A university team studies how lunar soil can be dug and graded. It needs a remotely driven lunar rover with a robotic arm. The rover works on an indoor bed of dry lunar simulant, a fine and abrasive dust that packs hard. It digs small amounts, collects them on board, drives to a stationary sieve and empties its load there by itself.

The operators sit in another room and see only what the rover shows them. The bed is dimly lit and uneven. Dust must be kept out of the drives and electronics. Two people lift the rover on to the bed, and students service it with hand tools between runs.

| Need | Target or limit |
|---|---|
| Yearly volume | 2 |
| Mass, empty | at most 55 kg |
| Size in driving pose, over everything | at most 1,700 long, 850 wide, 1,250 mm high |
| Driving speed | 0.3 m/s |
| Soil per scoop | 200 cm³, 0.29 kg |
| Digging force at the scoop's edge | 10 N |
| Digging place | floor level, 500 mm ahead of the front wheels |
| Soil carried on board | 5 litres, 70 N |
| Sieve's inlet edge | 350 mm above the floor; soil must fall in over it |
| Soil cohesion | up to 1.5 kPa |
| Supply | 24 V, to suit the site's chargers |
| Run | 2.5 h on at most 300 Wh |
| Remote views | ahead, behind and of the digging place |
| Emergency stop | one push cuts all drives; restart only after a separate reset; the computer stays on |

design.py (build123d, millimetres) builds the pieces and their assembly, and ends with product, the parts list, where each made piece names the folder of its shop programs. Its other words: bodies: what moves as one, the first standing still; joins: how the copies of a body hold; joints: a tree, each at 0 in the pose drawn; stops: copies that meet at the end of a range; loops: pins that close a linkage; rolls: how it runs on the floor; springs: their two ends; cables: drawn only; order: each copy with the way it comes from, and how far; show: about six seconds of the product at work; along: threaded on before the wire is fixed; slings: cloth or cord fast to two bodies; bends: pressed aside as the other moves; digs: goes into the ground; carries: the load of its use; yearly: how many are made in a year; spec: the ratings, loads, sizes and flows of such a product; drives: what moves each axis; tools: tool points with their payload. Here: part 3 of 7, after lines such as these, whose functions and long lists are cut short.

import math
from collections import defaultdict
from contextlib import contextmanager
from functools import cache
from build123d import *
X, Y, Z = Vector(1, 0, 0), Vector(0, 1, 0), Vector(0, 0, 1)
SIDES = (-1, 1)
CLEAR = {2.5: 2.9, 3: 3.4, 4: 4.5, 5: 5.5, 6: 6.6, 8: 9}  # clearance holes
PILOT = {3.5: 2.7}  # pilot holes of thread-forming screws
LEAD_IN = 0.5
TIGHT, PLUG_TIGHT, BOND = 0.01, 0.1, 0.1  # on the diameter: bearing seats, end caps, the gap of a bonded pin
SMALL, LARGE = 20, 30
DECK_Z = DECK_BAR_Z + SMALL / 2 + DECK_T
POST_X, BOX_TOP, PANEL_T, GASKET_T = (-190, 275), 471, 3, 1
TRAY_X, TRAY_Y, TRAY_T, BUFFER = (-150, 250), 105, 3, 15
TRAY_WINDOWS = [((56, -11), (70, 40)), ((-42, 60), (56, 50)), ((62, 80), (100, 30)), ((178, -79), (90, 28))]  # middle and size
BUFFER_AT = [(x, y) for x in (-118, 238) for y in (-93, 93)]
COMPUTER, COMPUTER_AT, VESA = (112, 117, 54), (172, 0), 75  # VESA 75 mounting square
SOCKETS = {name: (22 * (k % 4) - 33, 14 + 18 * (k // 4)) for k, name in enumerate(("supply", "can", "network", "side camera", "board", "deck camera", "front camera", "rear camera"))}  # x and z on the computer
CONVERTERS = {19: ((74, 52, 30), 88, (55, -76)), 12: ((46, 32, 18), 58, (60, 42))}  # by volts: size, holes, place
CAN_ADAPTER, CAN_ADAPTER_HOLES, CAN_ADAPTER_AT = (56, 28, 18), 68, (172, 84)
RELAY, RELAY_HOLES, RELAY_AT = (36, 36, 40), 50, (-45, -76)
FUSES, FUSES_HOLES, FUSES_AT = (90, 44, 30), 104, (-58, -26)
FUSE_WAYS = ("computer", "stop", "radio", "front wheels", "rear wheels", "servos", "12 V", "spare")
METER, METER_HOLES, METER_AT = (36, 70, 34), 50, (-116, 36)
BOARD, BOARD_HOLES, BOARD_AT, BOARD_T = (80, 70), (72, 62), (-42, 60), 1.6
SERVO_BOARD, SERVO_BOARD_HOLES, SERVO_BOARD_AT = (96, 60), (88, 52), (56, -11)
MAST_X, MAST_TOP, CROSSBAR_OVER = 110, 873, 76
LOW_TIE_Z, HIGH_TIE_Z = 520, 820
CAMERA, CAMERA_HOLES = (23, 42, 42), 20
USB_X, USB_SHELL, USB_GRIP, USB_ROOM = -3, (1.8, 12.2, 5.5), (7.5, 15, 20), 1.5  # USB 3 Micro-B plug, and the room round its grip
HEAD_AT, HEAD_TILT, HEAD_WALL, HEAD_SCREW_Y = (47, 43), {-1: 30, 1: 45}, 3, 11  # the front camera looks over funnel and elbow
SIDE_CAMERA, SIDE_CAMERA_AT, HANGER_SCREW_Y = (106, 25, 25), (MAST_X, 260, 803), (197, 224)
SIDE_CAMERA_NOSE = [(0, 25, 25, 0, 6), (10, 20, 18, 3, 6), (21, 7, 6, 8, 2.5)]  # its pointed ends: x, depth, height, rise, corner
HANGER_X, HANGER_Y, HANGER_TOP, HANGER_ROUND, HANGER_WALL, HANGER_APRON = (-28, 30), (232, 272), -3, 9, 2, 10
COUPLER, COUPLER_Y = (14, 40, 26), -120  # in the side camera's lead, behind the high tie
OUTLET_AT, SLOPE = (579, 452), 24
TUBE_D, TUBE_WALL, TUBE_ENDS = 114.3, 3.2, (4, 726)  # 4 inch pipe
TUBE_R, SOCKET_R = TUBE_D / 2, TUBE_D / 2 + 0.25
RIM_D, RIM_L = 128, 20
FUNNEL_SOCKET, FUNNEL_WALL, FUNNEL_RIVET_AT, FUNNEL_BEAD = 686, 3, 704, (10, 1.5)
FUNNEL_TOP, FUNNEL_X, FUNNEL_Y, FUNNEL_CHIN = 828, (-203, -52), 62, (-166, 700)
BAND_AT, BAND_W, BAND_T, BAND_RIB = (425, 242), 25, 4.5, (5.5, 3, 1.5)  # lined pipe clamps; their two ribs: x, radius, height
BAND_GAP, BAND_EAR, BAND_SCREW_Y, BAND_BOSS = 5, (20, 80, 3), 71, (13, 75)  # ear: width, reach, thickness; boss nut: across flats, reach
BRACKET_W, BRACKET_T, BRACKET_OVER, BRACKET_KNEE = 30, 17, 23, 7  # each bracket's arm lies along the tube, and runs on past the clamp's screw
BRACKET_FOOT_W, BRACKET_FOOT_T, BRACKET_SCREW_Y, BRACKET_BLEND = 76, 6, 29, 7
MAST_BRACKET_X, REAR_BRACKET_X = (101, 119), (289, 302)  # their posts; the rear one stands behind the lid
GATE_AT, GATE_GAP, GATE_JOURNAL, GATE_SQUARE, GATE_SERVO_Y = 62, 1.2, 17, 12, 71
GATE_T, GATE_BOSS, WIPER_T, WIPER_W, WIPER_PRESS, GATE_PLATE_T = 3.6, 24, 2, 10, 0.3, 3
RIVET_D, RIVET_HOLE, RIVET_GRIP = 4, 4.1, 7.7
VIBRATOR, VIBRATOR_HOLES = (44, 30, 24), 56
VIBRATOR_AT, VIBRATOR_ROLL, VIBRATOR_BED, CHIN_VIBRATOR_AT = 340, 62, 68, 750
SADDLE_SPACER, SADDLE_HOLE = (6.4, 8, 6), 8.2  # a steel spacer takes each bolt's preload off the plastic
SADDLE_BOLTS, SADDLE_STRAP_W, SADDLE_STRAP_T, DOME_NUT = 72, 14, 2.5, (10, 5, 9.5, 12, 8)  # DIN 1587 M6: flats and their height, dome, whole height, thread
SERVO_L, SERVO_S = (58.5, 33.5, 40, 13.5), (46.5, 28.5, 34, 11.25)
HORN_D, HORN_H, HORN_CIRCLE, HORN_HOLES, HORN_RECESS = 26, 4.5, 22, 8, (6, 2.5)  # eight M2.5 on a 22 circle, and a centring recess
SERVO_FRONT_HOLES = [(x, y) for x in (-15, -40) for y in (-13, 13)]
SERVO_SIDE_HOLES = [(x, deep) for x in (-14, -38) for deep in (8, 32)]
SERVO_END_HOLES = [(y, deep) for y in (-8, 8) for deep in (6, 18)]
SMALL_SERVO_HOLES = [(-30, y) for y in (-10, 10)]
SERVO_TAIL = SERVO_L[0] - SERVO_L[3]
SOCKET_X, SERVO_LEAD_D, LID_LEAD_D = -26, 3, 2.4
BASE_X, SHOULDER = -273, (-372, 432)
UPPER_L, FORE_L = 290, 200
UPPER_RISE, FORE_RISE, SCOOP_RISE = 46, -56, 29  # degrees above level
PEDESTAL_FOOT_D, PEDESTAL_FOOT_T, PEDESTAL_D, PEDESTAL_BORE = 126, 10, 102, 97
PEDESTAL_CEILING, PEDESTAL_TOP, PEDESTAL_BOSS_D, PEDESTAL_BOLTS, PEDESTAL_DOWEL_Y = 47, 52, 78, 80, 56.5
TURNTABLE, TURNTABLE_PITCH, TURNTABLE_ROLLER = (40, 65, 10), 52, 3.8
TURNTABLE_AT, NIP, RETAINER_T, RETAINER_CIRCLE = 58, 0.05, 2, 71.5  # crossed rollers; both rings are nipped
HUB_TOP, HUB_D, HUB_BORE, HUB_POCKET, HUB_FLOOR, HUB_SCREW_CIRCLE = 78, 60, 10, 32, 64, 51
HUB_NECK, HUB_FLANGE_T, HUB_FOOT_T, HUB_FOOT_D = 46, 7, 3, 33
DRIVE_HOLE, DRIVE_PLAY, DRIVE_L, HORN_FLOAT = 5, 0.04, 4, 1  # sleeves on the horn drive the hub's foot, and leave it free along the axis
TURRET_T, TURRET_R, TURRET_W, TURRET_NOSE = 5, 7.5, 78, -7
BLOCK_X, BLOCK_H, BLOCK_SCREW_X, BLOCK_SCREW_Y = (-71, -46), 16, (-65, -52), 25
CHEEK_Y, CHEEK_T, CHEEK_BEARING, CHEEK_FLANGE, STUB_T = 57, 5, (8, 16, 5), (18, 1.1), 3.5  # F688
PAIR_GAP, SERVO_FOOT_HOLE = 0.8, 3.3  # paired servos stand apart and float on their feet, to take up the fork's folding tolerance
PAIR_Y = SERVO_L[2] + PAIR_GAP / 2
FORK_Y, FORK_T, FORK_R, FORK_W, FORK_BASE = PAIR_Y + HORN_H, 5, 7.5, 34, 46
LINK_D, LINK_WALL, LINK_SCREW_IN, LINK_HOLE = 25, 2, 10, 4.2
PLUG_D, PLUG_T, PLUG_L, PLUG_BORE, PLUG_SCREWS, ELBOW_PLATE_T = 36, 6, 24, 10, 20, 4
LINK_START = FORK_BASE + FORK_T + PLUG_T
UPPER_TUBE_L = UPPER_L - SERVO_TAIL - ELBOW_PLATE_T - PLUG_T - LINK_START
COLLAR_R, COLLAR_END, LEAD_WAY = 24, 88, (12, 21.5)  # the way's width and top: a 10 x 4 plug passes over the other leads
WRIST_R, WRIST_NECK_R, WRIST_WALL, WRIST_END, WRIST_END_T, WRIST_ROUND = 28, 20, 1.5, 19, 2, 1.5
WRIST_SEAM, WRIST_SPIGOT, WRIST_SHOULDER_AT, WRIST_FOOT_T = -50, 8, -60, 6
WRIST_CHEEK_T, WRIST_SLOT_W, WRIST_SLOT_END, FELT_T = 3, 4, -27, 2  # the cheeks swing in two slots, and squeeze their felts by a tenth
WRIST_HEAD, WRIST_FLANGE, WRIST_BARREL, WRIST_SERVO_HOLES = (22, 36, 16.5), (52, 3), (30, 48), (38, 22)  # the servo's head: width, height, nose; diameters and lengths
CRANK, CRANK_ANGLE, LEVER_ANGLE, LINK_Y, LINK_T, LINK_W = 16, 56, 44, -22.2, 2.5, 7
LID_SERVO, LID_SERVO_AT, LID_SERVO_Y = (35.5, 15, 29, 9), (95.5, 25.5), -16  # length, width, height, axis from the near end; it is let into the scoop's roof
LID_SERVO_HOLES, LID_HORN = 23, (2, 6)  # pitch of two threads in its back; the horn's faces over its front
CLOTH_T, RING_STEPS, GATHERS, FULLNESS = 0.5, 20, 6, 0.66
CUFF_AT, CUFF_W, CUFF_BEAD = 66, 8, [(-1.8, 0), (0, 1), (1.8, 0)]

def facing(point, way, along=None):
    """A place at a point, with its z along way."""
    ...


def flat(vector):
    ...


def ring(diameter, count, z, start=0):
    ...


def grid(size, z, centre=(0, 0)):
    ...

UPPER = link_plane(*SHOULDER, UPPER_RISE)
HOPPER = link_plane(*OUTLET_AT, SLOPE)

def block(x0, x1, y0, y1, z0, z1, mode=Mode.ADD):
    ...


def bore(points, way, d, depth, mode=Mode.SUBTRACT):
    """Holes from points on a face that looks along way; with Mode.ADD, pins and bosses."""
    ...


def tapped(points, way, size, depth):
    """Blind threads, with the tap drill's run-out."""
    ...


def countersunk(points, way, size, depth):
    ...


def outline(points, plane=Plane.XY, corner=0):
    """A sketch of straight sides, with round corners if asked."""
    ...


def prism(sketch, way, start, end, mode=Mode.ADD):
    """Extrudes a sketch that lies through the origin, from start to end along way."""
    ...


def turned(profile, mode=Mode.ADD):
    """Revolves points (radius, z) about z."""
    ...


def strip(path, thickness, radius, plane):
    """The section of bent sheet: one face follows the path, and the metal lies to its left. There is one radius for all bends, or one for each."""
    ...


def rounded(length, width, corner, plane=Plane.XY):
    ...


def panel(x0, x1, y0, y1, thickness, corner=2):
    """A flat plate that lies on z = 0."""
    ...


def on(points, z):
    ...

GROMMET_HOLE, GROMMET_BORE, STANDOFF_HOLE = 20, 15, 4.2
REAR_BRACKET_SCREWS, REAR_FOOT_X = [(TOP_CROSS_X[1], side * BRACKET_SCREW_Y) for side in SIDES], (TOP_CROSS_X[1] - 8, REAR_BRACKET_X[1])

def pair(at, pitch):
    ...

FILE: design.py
TRAY_UNITS = {**{f"Converter {volts} V": (pitch, at) for volts, (_, pitch, at) in CONVERTERS.items()},
              "CAN adapter": (CAN_ADAPTER_HOLES, CAN_ADAPTER_AT), "Relay": (RELAY_HOLES, RELAY_AT), "Fuse block": (FUSES_HOLES, FUSES_AT), "Meter": (METER_HOLES, METER_AT)}
TRAY_THREADS = [p for pitch, at in TRAY_UNITS.values() for p in pair(at, pitch)]
COMPUTER_SCREWS = [p[:2] for p in grid((VESA, VESA), 0, COMPUTER_AT)]
BOARD_SCREWS = [p[:2] for p in grid(BOARD_HOLES, 0, BOARD_AT) + grid(SERVO_BOARD_HOLES, 0, SERVO_BOARD_AT)]


def make_tray():
    with BuildPart() as tray:
        panel(*TRAY_X, -TRAY_Y, TRAY_Y, TRAY_T, 6)
        bore(on(BUFFER_AT + COMPUTER_SCREWS, TRAY_T), Z, CLEAR[4], TRAY_T)
        bore(on(TRAY_THREADS, TRAY_T), Z, 4, TRAY_T)
        bore(on(BOARD_SCREWS, TRAY_T), Z, STANDOFF_HOLE, TRAY_T)
        bore(on([COMPUTER_AT], TRAY_T), Z, 70, TRAY_T)  # air for the computer
        for at, size in TRAY_WINDOWS:
            extrude(Pos(at) * rounded(*size, 6), TRAY_T, mode=Mode.SUBTRACT)
    return tray.part


def make_computer():
    with BuildPart() as computer:
        extrude(rounded(*COMPUTER[:2], 10), COMPUTER[2])
        chamfer(computer.edges().group_by(Axis.Z)[-1], 2)
        for x, z in SOCKETS.values():
            block(x - 7, x + 7, -COMPUTER[1] / 2, 9 - COMPUTER[1] / 2, z - 5, z + 5, Mode.SUBTRACT)  # supply, network and six USB sockets
        for y in range(-36, 37, 6):
            block(-40, 40, y - 1.5, y + 1.5, COMPUTER[2] - 2, COMPUTER[2], Mode.SUBTRACT)  # vents
        bore(grid((VESA, VESA), 0), -Z, 4, 8)
    return computer.part


EAR_T = 3


def eared(size, pitch):
    """A case with two ears along x."""
    extrude(rounded(pitch + 11, 14, 3), EAR_T)
    extrude(rounded(*size[:2], 3), size[2])
    bore(on(pair((0, 0), pitch), EAR_T), Z, CLEAR[4], EAR_T)


def make_converter(volts):
    (length, width, height), pitch, _ = CONVERTERS[volts]
    with BuildPart() as converter:
        eared((length, width, height), pitch)
        for k in range(width // 6):
            y = 6 * k - 3 * (width // 6 - 1)
            block(-length, length, y - 1.8, y + 1.8, 0.7 * height, height, Mode.SUBTRACT)
    return converter.part


def make_can_adapter():
    length, _, height = CAN_ADAPTER
    with BuildPart() as adapter:
        eared(CAN_ADAPTER, CAN_ADAPTER_HOLES)
        for end in SIDES:
            block(end * (length / 2 - 14), end * (length / 2 - 6), -6, 6, height - 8, height, Mode.SUBTRACT)  # CAN and USB sockets
    return adapter.part


def make_relay():
    with BuildPart() as relay:
        eared(RELAY, RELAY_HOLES)
        bore(grid((18, 18), RELAY[2] + 8), Z, 6, 8, Mode.ADD)  # contact and coil studs
        block(-4, 4, 2, 15, RELAY[2], RELAY[2] + 8)  # plug of the auxiliary contacts
    return relay.part


def make_fuse_block():
    with BuildPart() as fuses:
        eared(FUSES, FUSES_HOLES)
        with Locations((0, 0, FUSES[2] + 3.5)), GridLocations(10, 0, len(FUSE_WAYS), 1):
            Box(5, 20, 7)  # blade fuses
    return fuses.part


def make_meter():
    with BuildPart() as meter:
        eared(METER, METER_HOLES)
        block(-12, 12, -28, 4, METER[2] - 1, METER[2], Mode.SUBTRACT)  # display
        bore([(0, 20, METER[2] + 10)], Z, 18, 10, Mode.ADD)  # isolator knob
    return meter.part


def bare_board(size, holes):
    with BuildPart() as board:
        panel(-size[0] / 2, size[0] / 2, -size[1] / 2, size[1] / 2, BOARD_T)
        bore(grid(holes, BOARD_T), Z, 3.2, BOARD_T)
    return board.part


def make_switch_board():
    return bare_board(BOARD, BOARD_HOLES)


def make_servo_board():
    return bare_board(SERVO_BOARD, SERVO_BOARD_HOLES)


def make_buffer():
    with BuildPart() as buffer:
        bore([(0, 0, BUFFER)], Z, BUFFER, BUFFER, Mode.ADD)
        bore([(0, 0, BUFFER)], Z, 4, 6)
        bore([(0, 0, 0)], -Z, 4, 6)
    return buffer.part


# ---------------------------------------------------------------- mast
HEAD = {end: Plane((HEAD_AT[0], 0, HEAD_AT[1]), x_dir=(math.cos(math.radians(tilt)), 0, -math.sin(math.radians(tilt))), z_dir=(math.sin(math.radians(tilt)), 0, math.cos(math.radians(tilt))))
        for end, tilt in HEAD_TILT.items()}
HEAD_TAB_T = 4


def camera_head(end):
    """Drawn about the head bar's centre; the camera looks along x and down."""
    back, face, half, plane = -CAMERA[0] / 2, LARGE / 2, CAMERA[1] / 2 + 0.3, HEAD[end]
    section = plane * Plane.YZ.location
    with BuildPart() as head:
        prism(outline([(face, -10), (face + HEAD_TAB_T, -10), (face + HEAD_TAB_T, 16), (face + 19, 28), (face + 9, 40), (face, 32)], Plane.XZ), Y, -20, 20)
        prism(rounded(2 * half + 4, 2 * half + 4, 3, section), plane.x_dir, back - HEAD_WALL, CAMERA[0] / 2 + 6)
        prism(rounded(2 * half, 2 * half, 1.5, section), plane.x_dir, back, CAMERA[0], Mode.SUBTRACT)
        bore([plane.from_local_coords((back, side * CAMERA_HOLES / 2, 0)) for side in SIDES], plane.x_dir, CLEAR[3], HEAD_WALL)
        extrude(plane * Pos(USB_X, 0, 0) * rounded(USB_GRIP[0] + 2 * USB_ROOM, USB_GRIP[1] + 2 * USB_ROOM, 2, Plane.XZ), half + 3, both=True, mode=Mode.SUBTRACT)  # slot for the plug, at either side
        bore([(face + HEAD_TAB_T, side * HEAD_SCREW_Y, 0) for side in SIDES], X, CLEAR[5], HEAD_TAB_T)
    return head.part


def make_front_camera_head():
    return camera_head(-1)


def make_rear_camera_head():
    return camera_head(1)


def make_camera():
    with BuildPart() as camera:
        prism(rounded(*CAMERA[1:], 6, Plane.YZ), X, -CAMERA[0] / 2, CAMERA[0] / 2)
        bore([(CAMERA[0] / 2, side * 9, 0) for side in SIDES], X, 11, 1.5)  # stereo lenses
        bore([(-CAMERA[0] / 2, side * CAMERA_HOLES / 2, 0) for side in SIDES], -X, 3, 7)
        extrude(Pos(USB_X, CAMERA[1] / 2, 0) * rounded(*USB_SHELL[:2], 0.4, Plane.XZ), USB_SHELL[2] + 0.5, mode=Mode.SUBTRACT)
    return camera.part


def make_camera_plug():
    """z = 0 on the camera's side."""
    with BuildPart() as plug:
        extrude(rounded(*USB_GRIP[:2], 2), USB_GRIP[2])
        extrude(rounded(*USB_SHELL[:2], 0.4), -USB_SHELL[2])
    return plug.part


def make_side_camera():
    length, deep, high = SIDE_CAMERA
    body = length / 2 - SIDE_CAMERA_NOSE[-1][0]
    with BuildPart() as camera:
        prism(rounded(deep, high, SIDE_CAMERA_NOSE[0][4], Plane.YZ), X, -body, body)
        for end in SIDES:
            loft([Pos(end * (body + x), 0, rise) * rounded(wide, tall, corner, Plane.YZ) for x, wide, tall, rise, corner in SIDE_CAMERA_NOSE])
        bore([(x, deep / 2, 0) for x in (-25, -12, 4, 25)], Y, 9, 1)
        bore([(0, 0, high / 2)], Z, 6.35, 8)  # 1/4-20 tripod thread
    return camera.part


def make_lead_coupler():
    """x = 0 on the bar."""
    with BuildPart() as coupler:
        prism(rounded(*COUPLER[1:], 3, Plane.YZ), X, 0, COUPLER[0])
        block(4, COUPLER[0] - 4, -COUPLER[1] / 2, COUPLER[1] / 2, -6.5, 6.5, Mode.SUBTRACT)  # two USB sockets, back to back
    return coupler.part


HANGER_DROP, HANGER_T = MAST_TOP - SIDE_CAMERA_AT[2] - SIDE_CAMERA[2] / 2, 4


def make_camera_hanger():
    """A hollow, rounded box under the crossbar's end, from which the camera hangs; drawn in the rover's y."""
    first, camera, foot = HANGER_SCREW_Y[0] - 13, SIDE_CAMERA_AT[1], 26
    (x0, x1), (y0, y1), wall = HANGER_X, HANGER_Y, HANGER_WALL
    with BuildPart() as room:
        block(x0 + wall, x1 - wall, y0 + wall, y1 - wall, HANGER_T - HANGER_DROP, HANGER_TOP - wall)
        fillet(room.edges().filter_by(Axis.Z) + room.edges().group_by(Axis.Z)[-1], HANGER_ROUND - wall)
    with BuildPart() as hanger:
        block(x0, x1, y0, y1, -HANGER_DROP - HANGER_APRON, HANGER_TOP)
        fillet(hanger.edges(), HANGER_ROUND)
        prism(Pos(0, 0, -foot / 2) * rounded(LARGE, foot, 3, Plane.XZ), Y, first, y0 + HANGER_ROUND + wall)
        add(room.part, mode=Mode.SUBTRACT)
        block(x0, x1, camera - SIDE_CAMERA[1] / 2, y1, -HANGER_DROP - HANGER_APRON, -HANGER_DROP, Mode.SUBTRACT)  # the apron keeps the camera from turning
        bore([(0, y, -foot) for y in HANGER_SCREW_Y], -Z, 12, foot - HANGER_T)
        bore([(0, y, 0) for y in HANGER_SCREW_Y], Z, CLEAR[5], HANGER_T)
        bore([(0, camera, -HANGER_DROP)], -Z, 6.8, HANGER_T)
        bore([(0, camera, HANGER_TOP)], Z, 12, 2 * wall)  # way in for the tripod screw, and out for the powder
    return hanger.part


# ---------------------------------------------------------------- hopper
def along_tube(x, z):
    """A point of the rover's x and z, in the hopper's coordinates."""
    return flat(HOPPER.to_local_coords(Vector(x, 0, z)))


def round_tube(angle):
    """The way out of the tube, so many degrees from its top toward the right side."""
    return Vector(0, -math.sin(math.radians(angle)), math.cos(math.radians(angle)))


FUNNEL_RIVETS = [(FUNNEL_RIVET_AT, a) for a in (-120, 120)]
RIM_RIVETS = [(RIM_L - 2 * RIVET_D, a) for a in (50, 130, 230)]
GATE_MOUNT_RIVETS = [(x, a) for x in (GATE_AT - 30, GATE_AT + 51) for a in (74, 106)]
VIBRATOR_RIVETS = [(VIBRATOR_AT + side * 46, VIBRATOR_ROLL) for side in SIDES]
TUBE_RIVETS = FUNNEL_RIVETS + RIM_RIVETS + GATE_MOUNT_RIVETS + VIBRATOR_RIVETS
RIVET_SEAT_R, GATE_PIN, GATE_PIN_L = TUBE_R - TUBE_WALL + RIVET_GRIP, 4, 24
GATE_HOLES = (GATE_JOURNAL + 0.5, GATE_PIN + 0.2)


def rivet_holes(spots):
    for x, angle in spots:
        way = round_tube(angle)
        bore([X * x + way * (RIVET_SEAT_R + 4)], way, 10, 4)
        bore([X * x + way * RIVET_SEAT_R], way, RIVET_HOLE + 0.2, RIVET_GRIP)


def make_rivet():
    """As set, with its mandrel's stump."""
    r, back = RIVET_D / 2, -RIVET_GRIP
    with BuildPart() as rivet:
        turned([(0, 0.5), (1.2, 0.5), (1.2, 1.7), (2.7, 1.4), (4.2, 0.6), (4.2, 0), (r, 0), (r, back), (2.9, back - 0.3), (2.9, back - 1.6), (2.2, back - 4), (1.2, back - 4.8), (0, back - 4.8)])
    return rivet.part


def tube_body(radius, start, end, mode=Mode.ADD):
    bore([(end, 0, 0)], X, 2 * radius, end - start, mode)


def make_tube():
    with BuildPart() as tube:
        tube_body(TUBE_R, *TUBE_ENDS)
        tube_body(TUBE_R - TUBE_WALL, *TUBE_ENDS, Mode.SUBTRACT)
        for x, angle in TUBE_RIVETS:
            bore([X * x + round_tube(angle) * TUBE_R], round_tube(angle), RIVET_HOLE, 2 * TUBE_WALL)
        bore(on(pair((VIBRATOR_AT, 0), SADDLE_BOLTS), TUBE_R), Z, SADDLE_HOLE, 2 * TUBE_WALL)
        for side, d in zip(SIDES, GATE_HOLES):
            bore([(GATE_AT, side * TUBE_R, 0)], Y * side, d, 2 * TUBE_WALL)
    return tube.part


def make_outlet_rim():
    with BuildPart() as rim:
        tube_body(RIM_D / 2, 0, RIM_L)
        chamfer(rim.edges().filter_by(GeomType.CIRCLE), 1.5)
        tube_body(SOCKET_R, TUBE_ENDS[0], RIM_L, Mode.SUBTRACT)
        tube_body(TUBE_R - TUBE_WALL, 0, RIM_L, Mode.SUBTRACT)
        rivet_holes(RIM_RIVETS)
    return rim.part

def funnel_shape(wall):
    """The funnel's outside, or its room: the pipe's end, a hopper that widens from it, and a slanted front wall."""
    up = Vector(math.sin(math.radians(SLOPE)), 0, math.cos(math.radians(SLOPE)))
    level = lambda x0, x1, z, half, corner: rounded(x1 - x0 - 2 * wall, 2 * (half - wall), corner - wall, Plane((along_tube((x0 + x1) / 2, z)[0], 0, along_tube((x0 + x1) / 2, z)[1]), x_dir=Y.cross(up), z_dir=up))
    front = [along_tube(FUNNEL_X[0] + wall - 4, FUNNEL_TOP + 14), along_tube(FUNNEL_CHIN[0] + wall, FUNNEL_CHIN[1]), along_tube(FUNNEL_CHIN[0] + wall + 12, 660)]
    back = [along_tube(100, 660), along_tube(100, FUNNEL_TOP + 14)]
    with BuildPart() as shape:
        tube_body(TUBE_R - TUBE_WALL if wall else SOCKET_R + FUNNEL_WALL, FUNNEL_SOCKET, 900)
        loft([level(FUNNEL_X[0] - 14, FUNNEL_X[1] - 28, 760, FUNNEL_Y - 20, 12), level(FUNNEL_X[0] - 14, FUNNEL_X[1] - 8, 800, FUNNEL_Y - 3, 12), level(FUNNEL_X[0] - 14, FUNNEL_X[1], FUNNEL_TOP + bool(wall), FUNNEL_Y, 12)], ruled=True)
        prism(outline(front + back, Plane.XZ), Y, -100, 100, Mode.INTERSECT)
        prism(outline([along_tube(x, FUNNEL_TOP + bool(wall) + z) for x, z in ((-300, 0), (0, 0), (0, 50), (-300, 50))], Plane.XZ), Y, -100, 100, Mode.SUBTRACT)
    return shape.part


CHIN_BED = SOCKET_R + FUNNEL_WALL + 4


def make_funnel():
    outside, room = funnel_shape(0), funnel_shape(FUNNEL_WALL)
    lip = [along_tube(x, FUNNEL_TOP + z) for x, z in ((FUNNEL_X[0] - 4, -3), (FUNNEL_X[1] + 6, -3), (FUNNEL_X[1] + 6, 0), (FUNNEL_X[0] - 4, 0))]
    with BuildPart() as funnel:
        tube_body(SOCKET_R + FUNNEL_WALL + FUNNEL_BEAD[1], FUNNEL_SOCKET, FUNNEL_SOCKET + FUNNEL_BEAD[0])  # bead round the socket's mouth
        fillet(funnel.edges().filter_by(GeomType.CIRCLE), 1.2)
        add(outside)
        prism(outline(lip, Plane.XZ), Y, -FUNNEL_Y - 4, FUNNEL_Y + 4)
        block(CHIN_VIBRATOR_AT - 14, CHIN_VIBRATOR_AT + 16, -35, 35, -CHIN_BED, -40)  # bed for a vibrator
        for x, angle in FUNNEL_RIVETS:
            bore([X * x + round_tube(angle) * RIVET_SEAT_R], round_tube(angle), 12, 6, Mode.ADD)
        add(room, mode=Mode.SUBTRACT)
        tube_body(SOCKET_R, FUNNEL_SOCKET - 1, TUBE_ENDS[1], Mode.SUBTRACT)
        rivet_holes(FUNNEL_RIVETS)
        bore([(CHIN_VIBRATOR_AT, side * VIBRATOR_HOLES / 2, -CHIN_BED) for side in SIDES], -Z, PILOT[3.5], 11)
    return funnel.part


def clamp_half(side):
    """Half of a pipe clamp, above or below the tube's axis."""
    # Band and rubber lining are drawn as one
    (rib_x, rib_r, rib_h), (wide, reach, thick), outer = BAND_RIB, BAND_EAR, TUBE_R + BAND_T
    tube_body(outer, -BAND_W / 2, BAND_W / 2)
    with Locations(*[facing((end * rib_x, 0, 0), X) for end in SIDES]):
        Torus(outer + rib_h - rib_r, rib_r)
    block(-BAND_W, BAND_W, -reach, reach, side * BAND_GAP / 2, side * reach, Mode.INTERSECT)
    prism(rounded(wide, 2 * reach, 5), Z * side, BAND_GAP / 2, BAND_GAP / 2 + thick)
    tube_body(TUBE_R, -BAND_W, BAND_W, Mode.SUBTRACT)


BAND_SCREWS, BAND_EAR_TOP, BAND_NUT_H, BAND_THREAD = [(0, side * BAND_SCREW_Y) for side in SIDES], BAND_GAP / 2 + BAND_EAR[2], 7, 13


def make_clamp_top():
    with BuildPart() as half:
        clamp_half(1)
        bore(on(BAND_SCREWS, BAND_EAR_TOP), Z, CLEAR[6], BAND_EAR[2])
    return half.part


def make_clamp_bottom():
    flats, reach = BAND_BOSS
    with BuildPart() as half:
        clamp_half(-1)
        with BuildSketch(Plane.XY.offset(-reach)):
            RegularPolygon(flats / 2, 6, major_radius=False)
        extrude(amount=reach - TUBE_R - 1)
        bore(on(BAND_SCREWS, -BAND_GAP / 2), Z, 11, BAND_NUT_H, Mode.ADD)
        bore(on(BAND_SCREWS, -BAND_GAP / 2), Z, 6, BAND_NUT_H)
        bore([(0, 0, -reach)], -Z, 8, BAND_THREAD)
    return half.part


LOW_TIE_TOP, BRACKET_UNDER = LOW_TIE_Z + LARGE / 2, -BAND_BOSS[1] - BRACKET_T


def tube_bracket(band, post, foot, z):
    """A foot on the frame, a post, and an open arm that carries a pipe clamp; drawn in the rover's coordinates."""
    top, under = (HOPPER.from_local_coords((band - BRACKET_OVER, 0, level)) for level in (-BAND_BOSS[1], BRACKET_UNDER))
    up_to = lambda tip, x: (x, tip.Z + (tip.X - x) * math.tan(math.radians(SLOPE)))
    half, bed = BRACKET_W / 2, z + BRACKET_FOOT_T
    with BuildPart() as bracket:
        prism(outline([(post[0], z), (post[1], z), up_to(under, post[1]), flat(under), flat(top), up_to(top, post[0])], Plane.XZ), Y, -half, half)
        fillet(bracket.edges().filter_by(Axis.Y).sort_by(Axis.Z)[-1], BRACKET_KNEE)
        fillet(bracket.edges().filter_by(Axis.Y).sort_by_distance((post[1], 0, up_to(under, post[1])[1]))[0], 2)
        block(*post, -half - BRACKET_BLEND, half + BRACKET_BLEND, z, bed + BRACKET_BLEND)
        bore([(post[1], side * (half + BRACKET_BLEND), bed + BRACKET_BLEND) for side in SIDES], X, 2 * BRACKET_BLEND, post[1] - post[0])
        extrude(Pos(sum(foot) / 2, 0, z) * rounded(foot[1] - foot[0], BRACKET_FOOT_W, 0.5), BRACKET_FOOT_T)
        bore([HOPPER.from_local_coords((band, 0, -BAND_BOSS[1]))], HOPPER.z_dir, CLEAR[8], BRACKET_T)
    return bracket.part


MAST_BRACKET_SCREWS = [(MAST_X, side * BRACKET_SCREW_Y) for side in SIDES]


def make_mast_bracket():
    blank = tube_bracket(BAND_AT[0], MAST_BRACKET_X, (MAST_X - LARGE / 2, MAST_X + LARGE / 2), LOW_TIE_TOP)
    with BuildPart() as bracket:
        add(blank)
        bore(on(MAST_BRACKET_SCREWS, LOW_TIE_TOP), -Z, CLEAR[5], BRACKET_FOOT_T)
    return bracket.part


def make_rear_bracket():
    blank = tube_bracket(BAND_AT[1], REAR_BRACKET_X, REAR_FOOT_X, BOX_TOP)
    with BuildPart() as bracket:
        add(blank)
        bore(on(REAR_BRACKET_SCREWS, BOX_TOP), -Z, CLEAR[4], BRACKET_FOOT_T)
    return bracket.part


GATE_R = TUBE_R - TUBE_WALL - GATE_GAP
GATE_SOCKET, GATE_FACE = 18, 52  # the driver's journal butts on that face
WIPER_R, WIPER_END = TUBE_R - TUBE_WALL + WIPER_PRESS, GATE_JOURNAL / 2 - 2 * WIPER_PRESS


def make_gate():
    """A butterfly about y, drawn shut. Its rib and boss are faced off under the felt."""
    socket = GATE_SQUARE / 2 + 0.2
    with BuildPart() as gate:
        bore([(GATE_T / 2, 0, 0)], X, 2 * GATE_R + 2, GATE_T, Mode.ADD)
        bore([(0, GATE_R + 1, 0)], Y, 14, 2 * GATE_R, Mode.ADD)
        bore([(0, -GATE_R - 1, 0)], -Y, GATE_BOSS, GATE_SOCKET + 6, Mode.ADD)
        Sphere(GATE_R, mode=Mode.INTERSECT)
        with BuildSketch(Plane.YZ.offset(GATE_T / 2)):
            Circle(TUBE_R)
            Circle(WIPER_R - WIPER_W - 0.3, mode=Mode.SUBTRACT)
            Rectangle(TUBE_R, 2 * WIPER_END, align=(Align.MAX, Align.CENTER), mode=Mode.SUBTRACT)
        extrude(amount=GATE_BOSS, mode=Mode.SUBTRACT)
        bore([(0, -TUBE_R, 0)], -Y, GATE_BOSS, TUBE_R - GATE_FACE)
        block(-socket, socket, -GATE_FACE, GATE_SOCKET - GATE_FACE, -socket, socket, Mode.SUBTRACT)
        bore([(0, TUBE_R, 0)], Y, GATE_PIN + BOND, GATE_PIN_L + 0.5)
    return gate.part


def make_gate_wiper():
    """One ring of felt closes the gap round the gate. It runs on past the pin, on which it presses, and its two ends press on the driver's journal."""
    with BuildPart() as wiper:
        add(sleeve_of(2 * (WIPER_R - WIPER_W), 2 * WIPER_R, WIPER_T))
        block(0, TUBE_R, -WIPER_END, WIPER_END, 0, WIPER_T, Mode.SUBTRACT)
    return wiper.part


def make_gate_driver():
    """z = 0 on the horn."""
    reach = GATE_SERVO_Y - HORN_H - GATE_FACE
    with BuildPart() as driver:
        turned([(0, 0), (14.5, 0), (14.5, HORN_H), (GATE_JOURNAL / 2, HORN_H), (GATE_JOURNAL / 2, reach), (0, reach)])
        block(-GATE_SQUARE / 2, GATE_SQUARE / 2, -GATE_SQUARE / 2, GATE_SQUARE / 2, reach, reach + GATE_SOCKET - 1)
        chamfer(driver.edges().group_by(Axis.Z)[-1], 1)
        bore(ring(HORN_CIRCLE, 4, HORN_H), Z, CLEAR[2.5], HORN_H)
    return driver.part


GATE_PLATE_X, GATE_PLATE_HALF = (-40, 19), 24
GATE_PLATE_SCREWS = [(x, side * 19) for x in (-34, 13) for side in SIDES]


def make_gate_plate():
    """z = 0 on the servo, which comes off the tube with it."""
    with BuildPart() as plate:
        panel(*GATE_PLATE_X, -GATE_PLATE_HALF, GATE_PLATE_HALF, GATE_PLATE_T, 3)
        bore([(0, 0, GATE_PLATE_T)], Z, HORN_D + 1, GATE_PLATE_T)
        bore(on(SMALL_SERVO_HOLES, GATE_PLATE_T), Z, 3, GATE_PLATE_T)
        bore(on(GATE_PLATE_SCREWS, GATE_PLATE_T), Z, 4, GATE_PLATE_T)
    return plate.part


def make_gate_mount():
    face, start, end = GATE_PLATE_T - GATE_SERVO_Y, GATE_MOUNT_RIVETS[0][0] - 9, GATE_MOUNT_RIVETS[-1][0] + 9
    with BuildPart() as mount:
        tube_body(RIVET_SEAT_R + 0.5, start, end)
        block(start, end, face, -45, -GATE_PLATE_HALF - 2, GATE_PLATE_HALF + 2, Mode.INTERSECT)
        block(GATE_AT - GATE_PLATE_X[1], GATE_AT - GATE_PLATE_X[0], face, -45, -GATE_PLATE_HALF, GATE_PLATE_HALF)
        tube_body(TUBE_R, *TUBE_ENDS, Mode.SUBTRACT)
        bore([(GATE_AT, face, 0)], -Y, 31, 25)
        rivet_holes(GATE_MOUNT_RIVETS)
        bore([(GATE_AT - x, face, z) for x, z in SMALL_SERVO_HOLES], -Y, 5.5, 3)  # room for screw heads
        bore([(GATE_AT - x, face, z) for x, z in GATE_PLATE_SCREWS], -Y, PILOT[3.5], 11)
    return mount.part


def make_vibrator_saddle():
    """Drawn on top of the tube, and turned to its place. Two straps reach from it over the tube's crown, where they are bolted."""
    crown = round_tube(-VIBRATOR_ROLL)
    with BuildPart() as saddle:
        tube_body(RIVET_SEAT_R + 0.5, -55, 55)
        block(-55, 55, -16, 16, 50, VIBRATOR_BED, Mode.INTERSECT)
        block(-35, 35, -16, 16, 50, VIBRATOR_BED)
        for x, _ in pair((0, 0), SADDLE_BOLTS):
            revolve(Pos(x, 0, TUBE_R) * rounded(SADDLE_STRAP_W, 2 * SADDLE_STRAP_T - 1, 1, Plane.XZ), -Axis.X, VIBRATOR_ROLL)
            bore([X * x + crown * (TUBE_R + SADDLE_STRAP_T)], crown, SADDLE_STRAP_W + 1, 2 * SADDLE_STRAP_T, Mode.ADD)
            bore([X * x + crown * (TUBE_R + SADDLE_STRAP_T)], crown, SADDLE_HOLE, 2 * SADDLE_STRAP_T)
        tube_body(TUBE_R, -60, 60, Mode.SUBTRACT)
        rivet_holes([(x - VIBRATOR_AT, 0) for x, _ in VIBRATOR_RIVETS])
        bore(on(pair((0, 0), VIBRATOR_HOLES), VIBRATOR_BED), Z, PILOT[3.5], VIBRATOR_BED - 50)
    return saddle.part


def make_dome_nut():
    flats, height, dome, whole, deep = DOME_NUT
    with BuildPart() as nut:
        with BuildSketch():
            RegularPolygon(flats / 2, 6, major_radius=False)
        extrude(amount=height)
        bore([(0, 0, whole)], Z, dome, whole, Mode.ADD)
        fillet(nut.edges().group_by(Axis.Z)[-1], dome / 2 - 0.25)
        bore([(0, 0, 0)], -Z, 6, deep)
    return nut.part


def make_vibrator():
    with BuildPart() as vibrator:
        eared(VIBRATOR, VIBRATOR_HOLES)
        chamfer(vibrator.edges().group_by(Axis.Z)[-1], 2)
    return vibrator.part


# ---------------------------------------------------------------- servos: z = 0 on the face that carries the horn, the long end toward -x
def servo_case(size):
    length, width, depth, near = size
    extrude(Pos(near - length / 2, 0) * rounded(length, width, 3), -depth)
    for seam in (depth * 0.3, depth * 0.7):
        extrude(Pos(near - length / 2, 0, -seam) * (rounded(length + 1, width + 1, 3) - rounded(length - 0.6, width - 0.6, 3)), 0.4, mode=Mode.SUBTRACT)
    bore([(0, 0, 0)], Z, 10.1, 6)


def make_large_servo():
    length, width, depth, near = SERVO_L
    with BuildPart() as case:
        servo_case(SERVO_L)
        bore(on(SERVO_FRONT_HOLES, 0), Z, 2.5, 5.5)
        for side in SIDES:
            bore([(x, side * width / 2, -deep) for x, deep in SERVO_SIDE_HOLES], Y * side, 2.5, 5)
            block(SOCKET_X - 5, SOCKET_X + 5, side * width / 2, side * (width / 2 - 6), -22, -18, Mode.SUBTRACT)  # keyed bus sockets
        bore([(-SERVO_TAIL, y, -deep) for y, deep in SERVO_END_HOLES], -X, 2.5, 5)
    return case.part


WRIST_SEAT, WRIST_SERVO_Y = WRIST_SEAM + WRIST_SPIGOT, WRIST_HEAD[0] / 2
WRIST_SERVO_SCREWS = [(WRIST_SEAT + WRIST_FLANGE[1], y, z) for y, z, _ in grid(WRIST_SERVO_HOLES, 0)]
YOKE_Y = WRIST_SERVO_Y + HORN_H
FELT_D, FELT_Y = (HORN_D + 0.2, HORN_D + 6), YOKE_Y - 0.9 * FELT_T


def make_wrist_servo():
    """Drawn about the wrist's axis: the motor lies in a barrel along the forearm, and an angle head has a horn at either side."""
    width, height, nose = WRIST_HEAD
    with BuildPart() as case:
        block(WRIST_SEAT, nose, -width / 2, width / 2, -height / 2, height / 2)
        fillet(case.edges().filter_by(Axis.Y).group_by(Axis.X)[-1], 12)
        bore([(0, FELT_Y, 0)], Y, FELT_D[1], 2 * FELT_Y, Mode.ADD)
        bore([(WRIST_SEAT, 0, 0)], -X, *WRIST_FLANGE, Mode.ADD)
        bore([(WRIST_SEAT, 0, 0)], X, *WRIST_BARREL, Mode.ADD)
        for side in SIDES:
            bore([(0, side * FELT_Y, 0)], Y * side, HORN_D + 1, FELT_Y - width / 2)
            bore([(0, side * width / 2, 0)], Y * side, 10.1, 6)
        bore(WRIST_SERVO_SCREWS, X, CLEAR[3], WRIST_FLANGE[1])
        block(WRIST_SEAT - WRIST_BARREL[1], WRIST_SEAT - WRIST_BARREL[1] + 6, -5, 5, -2, 2, Mode.SUBTRACT)  # keyed bus socket
    return case.part


def make_small_servo():
    length, width, depth, near = SERVO_S
    with BuildPart() as case:
        servo_case(SERVO_S)
        bore([(0, 0, -depth)], -Z, 10.1, 6)
        bore(on(SMALL_SERVO_HOLES, 0), Z, 2.5, 5)
        bore(on(SMALL_SERVO_HOLES, -depth), -Z, 2.5, 5)
        for side in SIDES:
            block(-26, -16, side * width / 2, side * (width / 2 - 6), -19, -15, Mode.SUBTRACT)  # keyed bus sockets
    return case.part


def make_horn():
    with BuildPart() as horn:
        turned([(0, -5.9), (5, -5.9), (5, 0.3), (HORN_D / 2, 0.3), (HORN_D / 2, HORN_H), (0, HORN_H)])
        bore([(0, 0, HORN_H)], Z, *HORN_RECESS)
        bore(ring(HORN_CIRCLE, HORN_HOLES, HORN_H), Z, 2.5, HORN_H)
    return horn.part


LID_SERVO_MIDDLE = LID_SERVO[0] / 2 - LID_SERVO[3]
LID_SERVO_SCREWS = on(pair((LID_SERVO_MIDDLE, 2), LID_SERVO_HOLES), -LID_SERVO[2])


def make_lid_servo():
    """The long end lies toward x."""
    length, width, height, _ = LID_SERVO
    with BuildPart() as case:
        extrude(Pos(LID_SERVO_MIDDLE, 0) * rounded(length, width, 1), -height)
        bore([(0, 0, 0)], Z, 5.1, 2)
        bore(LID_SERVO_SCREWS, -Z, 2.5, 5)
    return case.part


def make_lid_horn():
    low, high = LID_HORN
    with BuildPart() as horn:
        turned([(0, -1.9), (2.5, -1.9), (2.5, 0.4), (4.5, 0.4), (4.5, high), (0, high)])
        with BuildSketch(Plane.XY.offset(low)):
            with Locations((CRANK / 2, 0)):
                SlotCenterToCenter(CRANK, LINK_W)
        extrude(amount=high - low)
        bore([(CRANK, 0, high)], Z, 3, high - low)
    return horn.part


# ---------------------------------------------------------------- arm
PEDESTAL_CENTRE_HOLE = 30
TURNTABLE_TOP = TURNTABLE_AT + TURNTABLE[2]
BOSS_TOP = TURNTABLE_TOP - NIP
PEDESTAL_OUTSIDE = [(PEDESTAL_BOSS_D / 2, BOSS_TOP), (PEDESTAL_BOSS_D / 2, PEDESTAL_TOP), (PEDESTAL_D / 2, PEDESTAL_TOP), (PEDESTAL_D / 2, PEDESTAL_FOOT_T), (PEDESTAL_FOOT_D / 2, PEDESTAL_FOOT_T), (PEDESTAL_FOOT_D / 2, 0)]
PEDESTAL_ROOM = [(PEDESTAL_BORE / 2, 0), (PEDESTAL_BORE / 2, PEDESTAL_CEILING), (PEDESTAL_CENTRE_HOLE / 2, PEDESTAL_CEILING)]
PEDESTAL_LEDGE_R = TURNTABLE_PITCH / 2 + 2
PEDESTAL_SEAT = [(TURNTABLE[1] / 2 + LEAD_IN, BOSS_TOP), (TURNTABLE[1] / 2, BOSS_TOP - LEAD_IN), (TURNTABLE[1] / 2, TURNTABLE_AT), (PEDESTAL_LEDGE_R, TURNTABLE_AT),
                 (PEDESTAL_LEDGE_R, PEDESTAL_TOP), (PEDESTAL_CENTRE_HOLE / 2, PEDESTAL_TOP)]
RETAINER_SCREWS = [p[:2] for p in ring(RETAINER_CIRCLE, 8, 0, 22.5)]
BASE_SERVO_TURN = 90  # its long end lies to the left
BASE_SERVO_SCREWS = [(-y, x) for x, y in SERVO_FRONT_HOLES]
PEDESTAL_WINDOW_Z, PEDESTAL_WINDOW_D, RETAINER_THREAD_DEPTH = 30, 18, 6


def make_pedestal():
    with BuildPart() as pedestal:
        turned([*PEDESTAL_OUTSIDE, *PEDESTAL_ROOM, *PEDESTAL_SEAT[::-1]])
        bore(grid((PEDESTAL_BOLTS, PEDESTAL_BOLTS), PEDESTAL_FOOT_T), Z, CLEAR[6], PEDESTAL_FOOT_T)  # four M6 on an 80 square
        bore([(0, side * PEDESTAL_DOWEL_Y, PEDESTAL_FOOT_T) for side in SIDES], Z, 4, PEDESTAL_FOOT_T)
        bore(on(BASE_SERVO_SCREWS, PEDESTAL_TOP), Z, CLEAR[2.5], PEDESTAL_TOP - PEDESTAL_CEILING)
        tapped(on(RETAINER_SCREWS, BOSS_TOP), Z, 2.5, RETAINER_THREAD_DEPTH)
        bore([(0, PEDESTAL_D / 2, PEDESTAL_WINDOW_Z)], Y, PEDESTAL_WINDOW_D, 6)  # the servos' leads leave here, with room for their plugs
    return pedestal.part


def make_cable_bush(hole_d):
    hole = hole_d / 2 + 0.2
    with BuildPart() as bush:
        turned([(hole - 1.5, 1.2), (hole + 1.5, 1.2), (hole + 1.5, 0), (hole, 0), (hole, -4), (hole - LEAD_IN, -4.5), (hole - 1.5, -4.5)])
    return bush.part


def make_turntable_outer_ring():
    """Crossed roller bearing 40 x 65 x 10: the V is the rollers' track, and the groove is the ring's split."""
    p, h, c, outside = TURNTABLE_PITCH / 2 + 0.25, TURNTABLE_ROLLER * 0.707, TURNTABLE[2] / 2, TURNTABLE[1] / 2
    with BuildPart() as race:
        turned([(p, 0), (outside, 0), (outside, 2 * c), (p, 2 * c), (p, c + h), (p + h, c), (p, c - h)])
        chamfer(race.edges().filter_by(GeomType.CIRCLE).group_by(SortBy.RADIUS)[-1], LEAD_IN)
        turned([(outside - 0.4, c - 0.2), (outside + 0.4, c - 0.2), (outside + 0.4, c + 0.2), (outside - 0.4, c + 0.2)], Mode.SUBTRACT)
    return race.part


def make_turntable_inner_ring():
    """The row of rollers is drawn as one ridge"""
    p, h, c, inside = TURNTABLE_PITCH / 2, TURNTABLE_ROLLER * 0.707, TURNTABLE[2] / 2, TURNTABLE[0] / 2
    with BuildPart() as race:
        turned([(inside, 0), (p - 0.25, 0), (p - 0.25, c - h), (p, c - h), (p + h, c), (p, c + h), (p - 0.25, c + h), (p - 0.25, 2 * c), (inside, 2 * c)])
        chamfer(race.edges().filter_by(GeomType.CIRCLE).group_by(SortBy.RADIUS)[0], LEAD_IN)
    return race.part


def make_retainer():
    with BuildPart() as retainer:
        turned([(PEDESTAL_LEDGE_R, 0), (PEDESTAL_BOSS_D / 2 + 1, 0), (PEDESTAL_BOSS_D / 2 + 1, RETAINER_T), (PEDESTAL_LEDGE_R, RETAINER_T)])
        bore(on(RETAINER_SCREWS, RETAINER_T), Z, CLEAR[2.5], RETAINER_T)
    return retainer.part


HORN_TOP, HUB_NOSE, HUB_SEAT = PEDESTAL_CEILING + HORN_H, TURNTABLE_AT + NIP, TURNTABLE[0] / 2 - TIGHT
HUB_OUTSIDE = [(HUB_SEAT - LEAD_IN, HUB_NOSE), (HUB_SEAT, HUB_NOSE + LEAD_IN), (HUB_SEAT, TURNTABLE_TOP), (HUB_NECK / 2, TURNTABLE_TOP), (HUB_NECK / 2, HUB_TOP - HUB_FLANGE_T), (HUB_D / 2, HUB_TOP - HUB_FLANGE_T), (HUB_D / 2, HUB_TOP)]
HUB_FOOT_AT, DRIVE_SLEEVES, HUB_CLAMP_SCREWS = HORN_TOP + HORN_FLOAT, *([p[:2] for p in ring(HORN_CIRCLE, 4, 0, start)] for start in (0, 45))
HUB_FOOT_OUTSIDE = [(HUB_FOOT_D / 2, HUB_FOOT_AT), (HUB_FOOT_D / 2, TURNTABLE_AT - HUB_FOOT_T), (HUB_NECK / 2, TURNTABLE_AT - HUB_FOOT_T), (HUB_NECK / 2, TURNTABLE_AT)]


def make_turret_hub():
    with BuildPart() as hub:
        turned([(HUB_BORE / 2, HUB_NOSE), *HUB_OUTSIDE, (HUB_POCKET / 2, HUB_TOP), (HUB_POCKET / 2, HUB_FLOOR), (HUB_BORE / 2, HUB_FLOOR)])
        bore(on(HUB_CLAMP_SCREWS, HUB_FLOOR), Z, CLEAR[3], HUB_FLOOR - HUB_NOSE)
        bore(on(DRIVE_SLEEVES, HUB_FLOOR), Z, CLEAR[5], HUB_FLOOR - HUB_NOSE)  # the sleeves' screws are tightened through these, last
        bore(ring(HUB_SCREW_CIRCLE, 4, HUB_TOP, 45), Z, 4, HUB_FLANGE_T)
    return hub.part


def make_hub_foot():
    """The hub's screws draw it up against the turntable's inner ring, clear of the horn and of the pedestal's floor."""
    with BuildPart() as foot:
        turned([(HUB_BORE / 2, HUB_FOOT_AT), *HUB_FOOT_OUTSIDE, (HUB_BORE / 2, TURNTABLE_AT)])
        bore(on(HUB_CLAMP_SCREWS, TURNTABLE_AT), Z, 3, TURNTABLE_AT - HUB_FOOT_AT)
        bore(on(DRIVE_SLEEVES, TURNTABLE_AT), Z, DRIVE_HOLE, TURNTABLE_AT - HUB_FOOT_AT)
    return foot.part


DRIVE_R = (DRIVE_HOLE - DRIVE_PLAY) / 2
DRIVE_PROFILE = [(DRIVE_R - 0.3, DRIVE_L), (DRIVE_R, DRIVE_L - 0.3), (DRIVE_R, 0)]


def make_drive_sleeve():
    with BuildPart() as sleeve:
        turned([(CLEAR[2.5] / 2, DRIVE_L), *DRIVE_PROFILE, (CLEAR[2.5] / 2, 0)])
    return sleeve.part


TURRET_AT = Vector(BASE_X, 0, DECK_Z + HUB_TOP)
SERVO_BED = -SERVO_L[1] / 2
SHOULDER_SERVO_SCREWS = [(x, side * (PAIR_Y - deep)) for side in SIDES for x, deep in SERVO_SIDE_HOLES]
BLOCK_SCREWS = [(sum(BLOCK_X) / 2, side * BLOCK_SCREW_Y) for side in SIDES]


def on_servo_bed(x, y=0):
    return UPPER.from_local_coords((x, y, SERVO_BED)) - TURRET_AT


def make_turret():
    """Its foot lies on the hub; its leg carries the shoulder servos."""
    nose = on_servo_bed(TURRET_NOSE)
    knee = nose.X + (nose.Z - TURRET_T) / math.tan(math.radians(UPPER_RISE))
    with BuildPart() as turret:
        prism(strip([(HUB_D / 2, TURRET_T), (knee, TURRET_T), flat(nose)], TURRET_T, TURRET_R, Plane.XZ), Y, -TURRET_W / 2, TURRET_W / 2)
        prism(outline([(-200, -50), (-12, -50), (HUB_D / 2, -18), (HUB_D / 2, 18), (-12, 50), (-200, 50)]), Z, -1, 100, Mode.INTERSECT)
        bore(ring(HUB_SCREW_CIRCLE, 4, TURRET_T, 45), Z, CLEAR[4], TURRET_T)
        bore([(0, 0, TURRET_T)], Z, HUB_POCKET - 2, TURRET_T)
        bore([on_servo_bed(*p) for p in SHOULDER_SERVO_SCREWS], UPPER.z_dir, SERVO_FOOT_HOLE, TURRET_T)
        bore([on_servo_bed(*p) for p in BLOCK_SCREWS], UPPER.z_dir, CLEAR[4], TURRET_T)
    return turret.part


BLOCK_THREAD_DEPTH, BLOCK_MID = 10, SERVO_BED + BLOCK_H / 2


def make_turret_block():
    """Drawn about the shoulder's axis."""
    with BuildPart() as bar:
        block(*BLOCK_X, -CHEEK_Y, CHEEK_Y, SERVO_BED, SERVO_BED + BLOCK_H)
        bore(on(BLOCK_SCREWS, SERVO_BED), -Z, 4, BLOCK_H)
        for side in SIDES:
            tapped([(x, side * CHEEK_Y, BLOCK_MID) for x in BLOCK_SCREW_X], Y * side, 4, BLOCK_THREAD_DEPTH)
    return bar.part


CHEEK_LEAD_IN = 0.3


def make_turret_cheek():
    """It finds its place on the stub axle before its screws are tightened."""
    with BuildPart() as cheek:
        prism(outline([(BLOCK_X[0], SERVO_BED), (15, SERVO_BED), (15, 15), (-12, 15), (BLOCK_X[0], SERVO_BED + BLOCK_H)], corner=5), Z, 0, CHEEK_T)
        bore([(0, 0, CHEEK_T)], Z, CHEEK_BEARING[1] - TIGHT, CHEEK_T)
        chamfer([e for e in cheek.edges().filter_by(GeomType.CIRCLE) if e.is_closed], CHEEK_LEAD_IN)
        bore([(x, BLOCK_MID, CHEEK_T) for x in BLOCK_SCREW_X], Z, CLEAR[4], CHEEK_T)
    return cheek.part


def make_flanged_ring():
    """z = 0 under its flange."""
    (_, outside, width), (flange, thickness) = CHEEK_BEARING, CHEEK_FLANGE
    with BuildPart() as race:
        add(Pos(0, 0, thickness - width) * bearing_ring(CHEEK_BEARING, True))
        turned([(outside / 2, 0), (flange / 2, 0), (flange / 2, thickness), (outside / 2, thickness)])
    return race.part


# The journal slides into its bearing, which finds its own place along the axis and is then set with retaining compound.
STUB_SHOULDER, STUB_SEAT, STUB_PILOT = CHEEK_Y - FORK_Y - FORK_T, CHEEK_BEARING[0] / 2 - 0.015, HORN_RECESS[0] / 2 - 0.015
STUB_END, STUB_PILOT_END = STUB_SHOULDER + CHEEK_T + CHEEK_FLANGE[1], LEAD_IN - FORK_T - HORN_RECESS[1]
STUB_PROFILE = [(STUB_SEAT - LEAD_IN, STUB_END), (STUB_SEAT, STUB_END - LEAD_IN), (STUB_SEAT, STUB_SHOULDER), (5, STUB_SHOULDER), (5, STUB_T), (14.5, STUB_T), (14.5, 0)]
STUB_BACK = [(STUB_PILOT - LEAD_IN, STUB_PILOT_END), (STUB_PILOT, STUB_PILOT_END + LEAD_IN), (STUB_PILOT, 0)]


def make_stub_axle():
    """Its pilot passes through the fork into the horn, and lines all three up."""
    with BuildPart() as stub:
        turned([(0, STUB_END), *STUB_PROFILE, *STUB_BACK[::-1], (0, STUB_PILOT_END)])
        bore(ring(HORN_CIRCLE, HORN_HOLES, STUB_T), Z, CLEAR[2.5], STUB_T)
    return stub.part


PLUG_HOLES = [(y, z) for y, z, _ in grid((PLUG_SCREWS, PLUG_SCREWS), 0)]
FORK_HORN_HOLES = [(x, z) for x, z, _ in ring(HORN_CIRCLE, HORN_HOLES, 0)]


def make_fork():
    """Drawn about the joint's axis, its base toward x."""
    with BuildPart() as fork:
        prism(strip([(-FORK_W / 2, FORK_Y), (FORK_BASE, FORK_Y), (FORK_BASE, -FORK_Y), (-FORK_W / 2, -FORK_Y)], FORK_T, FORK_R, Plane.XY), Z, -FORK_W / 2, FORK_W / 2)
        with BuildSketch(Plane.XZ):
            with Locations((FORK_BASE, 0)):
                SlotCenterToCenter(2 * FORK_BASE, FORK_W)
        extrude(amount=FORK_Y + FORK_T, both=True, mode=Mode.INTERSECT)
        bore([(x, FORK_Y + FORK_T, z) for x, z in FORK_HORN_HOLES], Y, 3, 2 * (FORK_Y + FORK_T))
        bore([(0, FORK_Y + FORK_T, 0)], Y, HORN_RECESS[0], 2 * (FORK_Y + FORK_T))
        bore([(FORK_BASE + FORK_T, y, z) for y, z in PLUG_HOLES], X, CLEAR[3], FORK_T)
        bore([(FORK_BASE + FORK_T, 0, 0)], X, PLUG_BORE, FORK_T)
    return fork.part


PLUG_SPIGOT = LINK_D / 2 - LINK_WALL - 0.1
PLUG_PROFILE = [(PLUG_SPIGOT - 1, PLUG_T + PLUG_L), (PLUG_SPIGOT, PLUG_T + PLUG_L - 1), (PLUG_SPIGOT, PLUG_T), (PLUG_D / 2, PLUG_T), (PLUG_D / 2, 0)]


def make_link_plug():
    with BuildPart() as plug:
        turned([(PLUG_BORE / 2, PLUG_T + PLUG_L), *PLUG_PROFILE, (PLUG_BORE / 2, 0)])
        bore(on(PLUG_HOLES, PLUG_T), Z, 3, PLUG_T)
        bore([(0, LINK_D / 2, PLUG_T + LINK_SCREW_IN)], Y, 4, LINK_D)
    return plug.part


UPPER_TUBE_HOLES = (LINK_SCREW_IN, UPPER_TUBE_L - LINK_SCREW_IN)


def make_upper_tube():
    with BuildPart() as tube:
        add(sleeve_of(LINK_D - 2 * LINK_WALL, LINK_D, UPPER_TUBE_L))
        bore([(0, LINK_D / 2, z) for z in UPPER_TUBE_HOLES], Y, LINK_HOLE, LINK_D)
    return tube.part


ELBOW_SERVO_SCREWS = [(side * (PAIR_Y - deep), z) for side in SIDES for z, deep in SERVO_END_HOLES]


def make_elbow_plate():
    """z = 0 on the plug; the servos stand on its other face."""
    with BuildPart() as plate:
        panel(-SERVO_L[2], SERVO_L[2], -FORK_W / 2, FORK_W / 2, ELBOW_PLATE_T, 3)
        countersunk(on(PLUG_HOLES, ELBOW_PLATE_T), Z, 3, ELBOW_PLATE_T)
        bore(on(ELBOW_SERVO_SCREWS, ELBOW_PLATE_T), Z, SERVO_FOOT_HOLE, ELBOW_PLATE_T)
    return plate.part


COLLAR_SEAT, OVER_CUFF = 16.5, CLOTH_T + 0.05


def make_sleeve_collar():
    """Drawn about the shoulder's axis. Both sleeves end on it, the upper one on the raised land and over the lower one's tail."""
    with BuildPart() as collar:
        prism(outline([(COLLAR_END - 10, COLLAR_R + 1), (COLLAR_END, COLLAR_R + 1), (COLLAR_END, COLLAR_R - 9)], Plane.XZ), Y, -COLLAR_R, COLLAR_R)
        bore([(COLLAR_END, 0, 0)], X, 2 * (COLLAR_R + OVER_CUFF), COLLAR_END, Mode.INTERSECT)
        bore([(COLLAR_END, 0, 0)], X, 2 * COLLAR_R, COLLAR_END - LINK_START, Mode.ADD)
        revolve(outline([(CUFF_AT + CUFF_W + x, COLLAR_R + up) for x, up in CUFF_BEAD]), Axis.X)  # keeps the lower sleeve's tie from sliding
        bore([(COLLAR_END, 0, 0)], X, LINK_D + 0.3, COLLAR_END)
        prism(rounded(LEAD_WAY[0], LEAD_WAY[1], 2, Plane.YZ.shift_origin((0, 0, LEAD_WAY[1] / 2))), X, LINK_START, COLLAR_END, Mode.SUBTRACT)
        block(LINK_START, CUFF_AT - 1, -LEAD_WAY[0] / 2, LEAD_WAY[0] / 2, 0, COLLAR_R, Mode.SUBTRACT)  # the leads come down over the plug's flange
        for side in SIDES:
            bore([(LINK_START + LINK_SCREW_IN, side * COLLAR_R, 0)], Y * side, 8.5, COLLAR_R - COLLAR_SEAT)
            bore([(LINK_START + LINK_SCREW_IN, side * COLLAR_R, 0)], Y * side, CLEAR[4], COLLAR_R)
        bore([(LINK_START + 2, y, z) for y, z in PLUG_HOLES], X, 5, 2)
    return collar.part

# Neck and can are drawn about z, which runs along the forearm; their y is the forearm's top.
WRIST_FOOT, WRIST_BORE_R, WRIST_SCREW_AT = FORK_BASE + FORK_T - FORE_L, WRIST_R - WRIST_WALL, WRIST_SEAM + WRIST_SPIGOT / 2
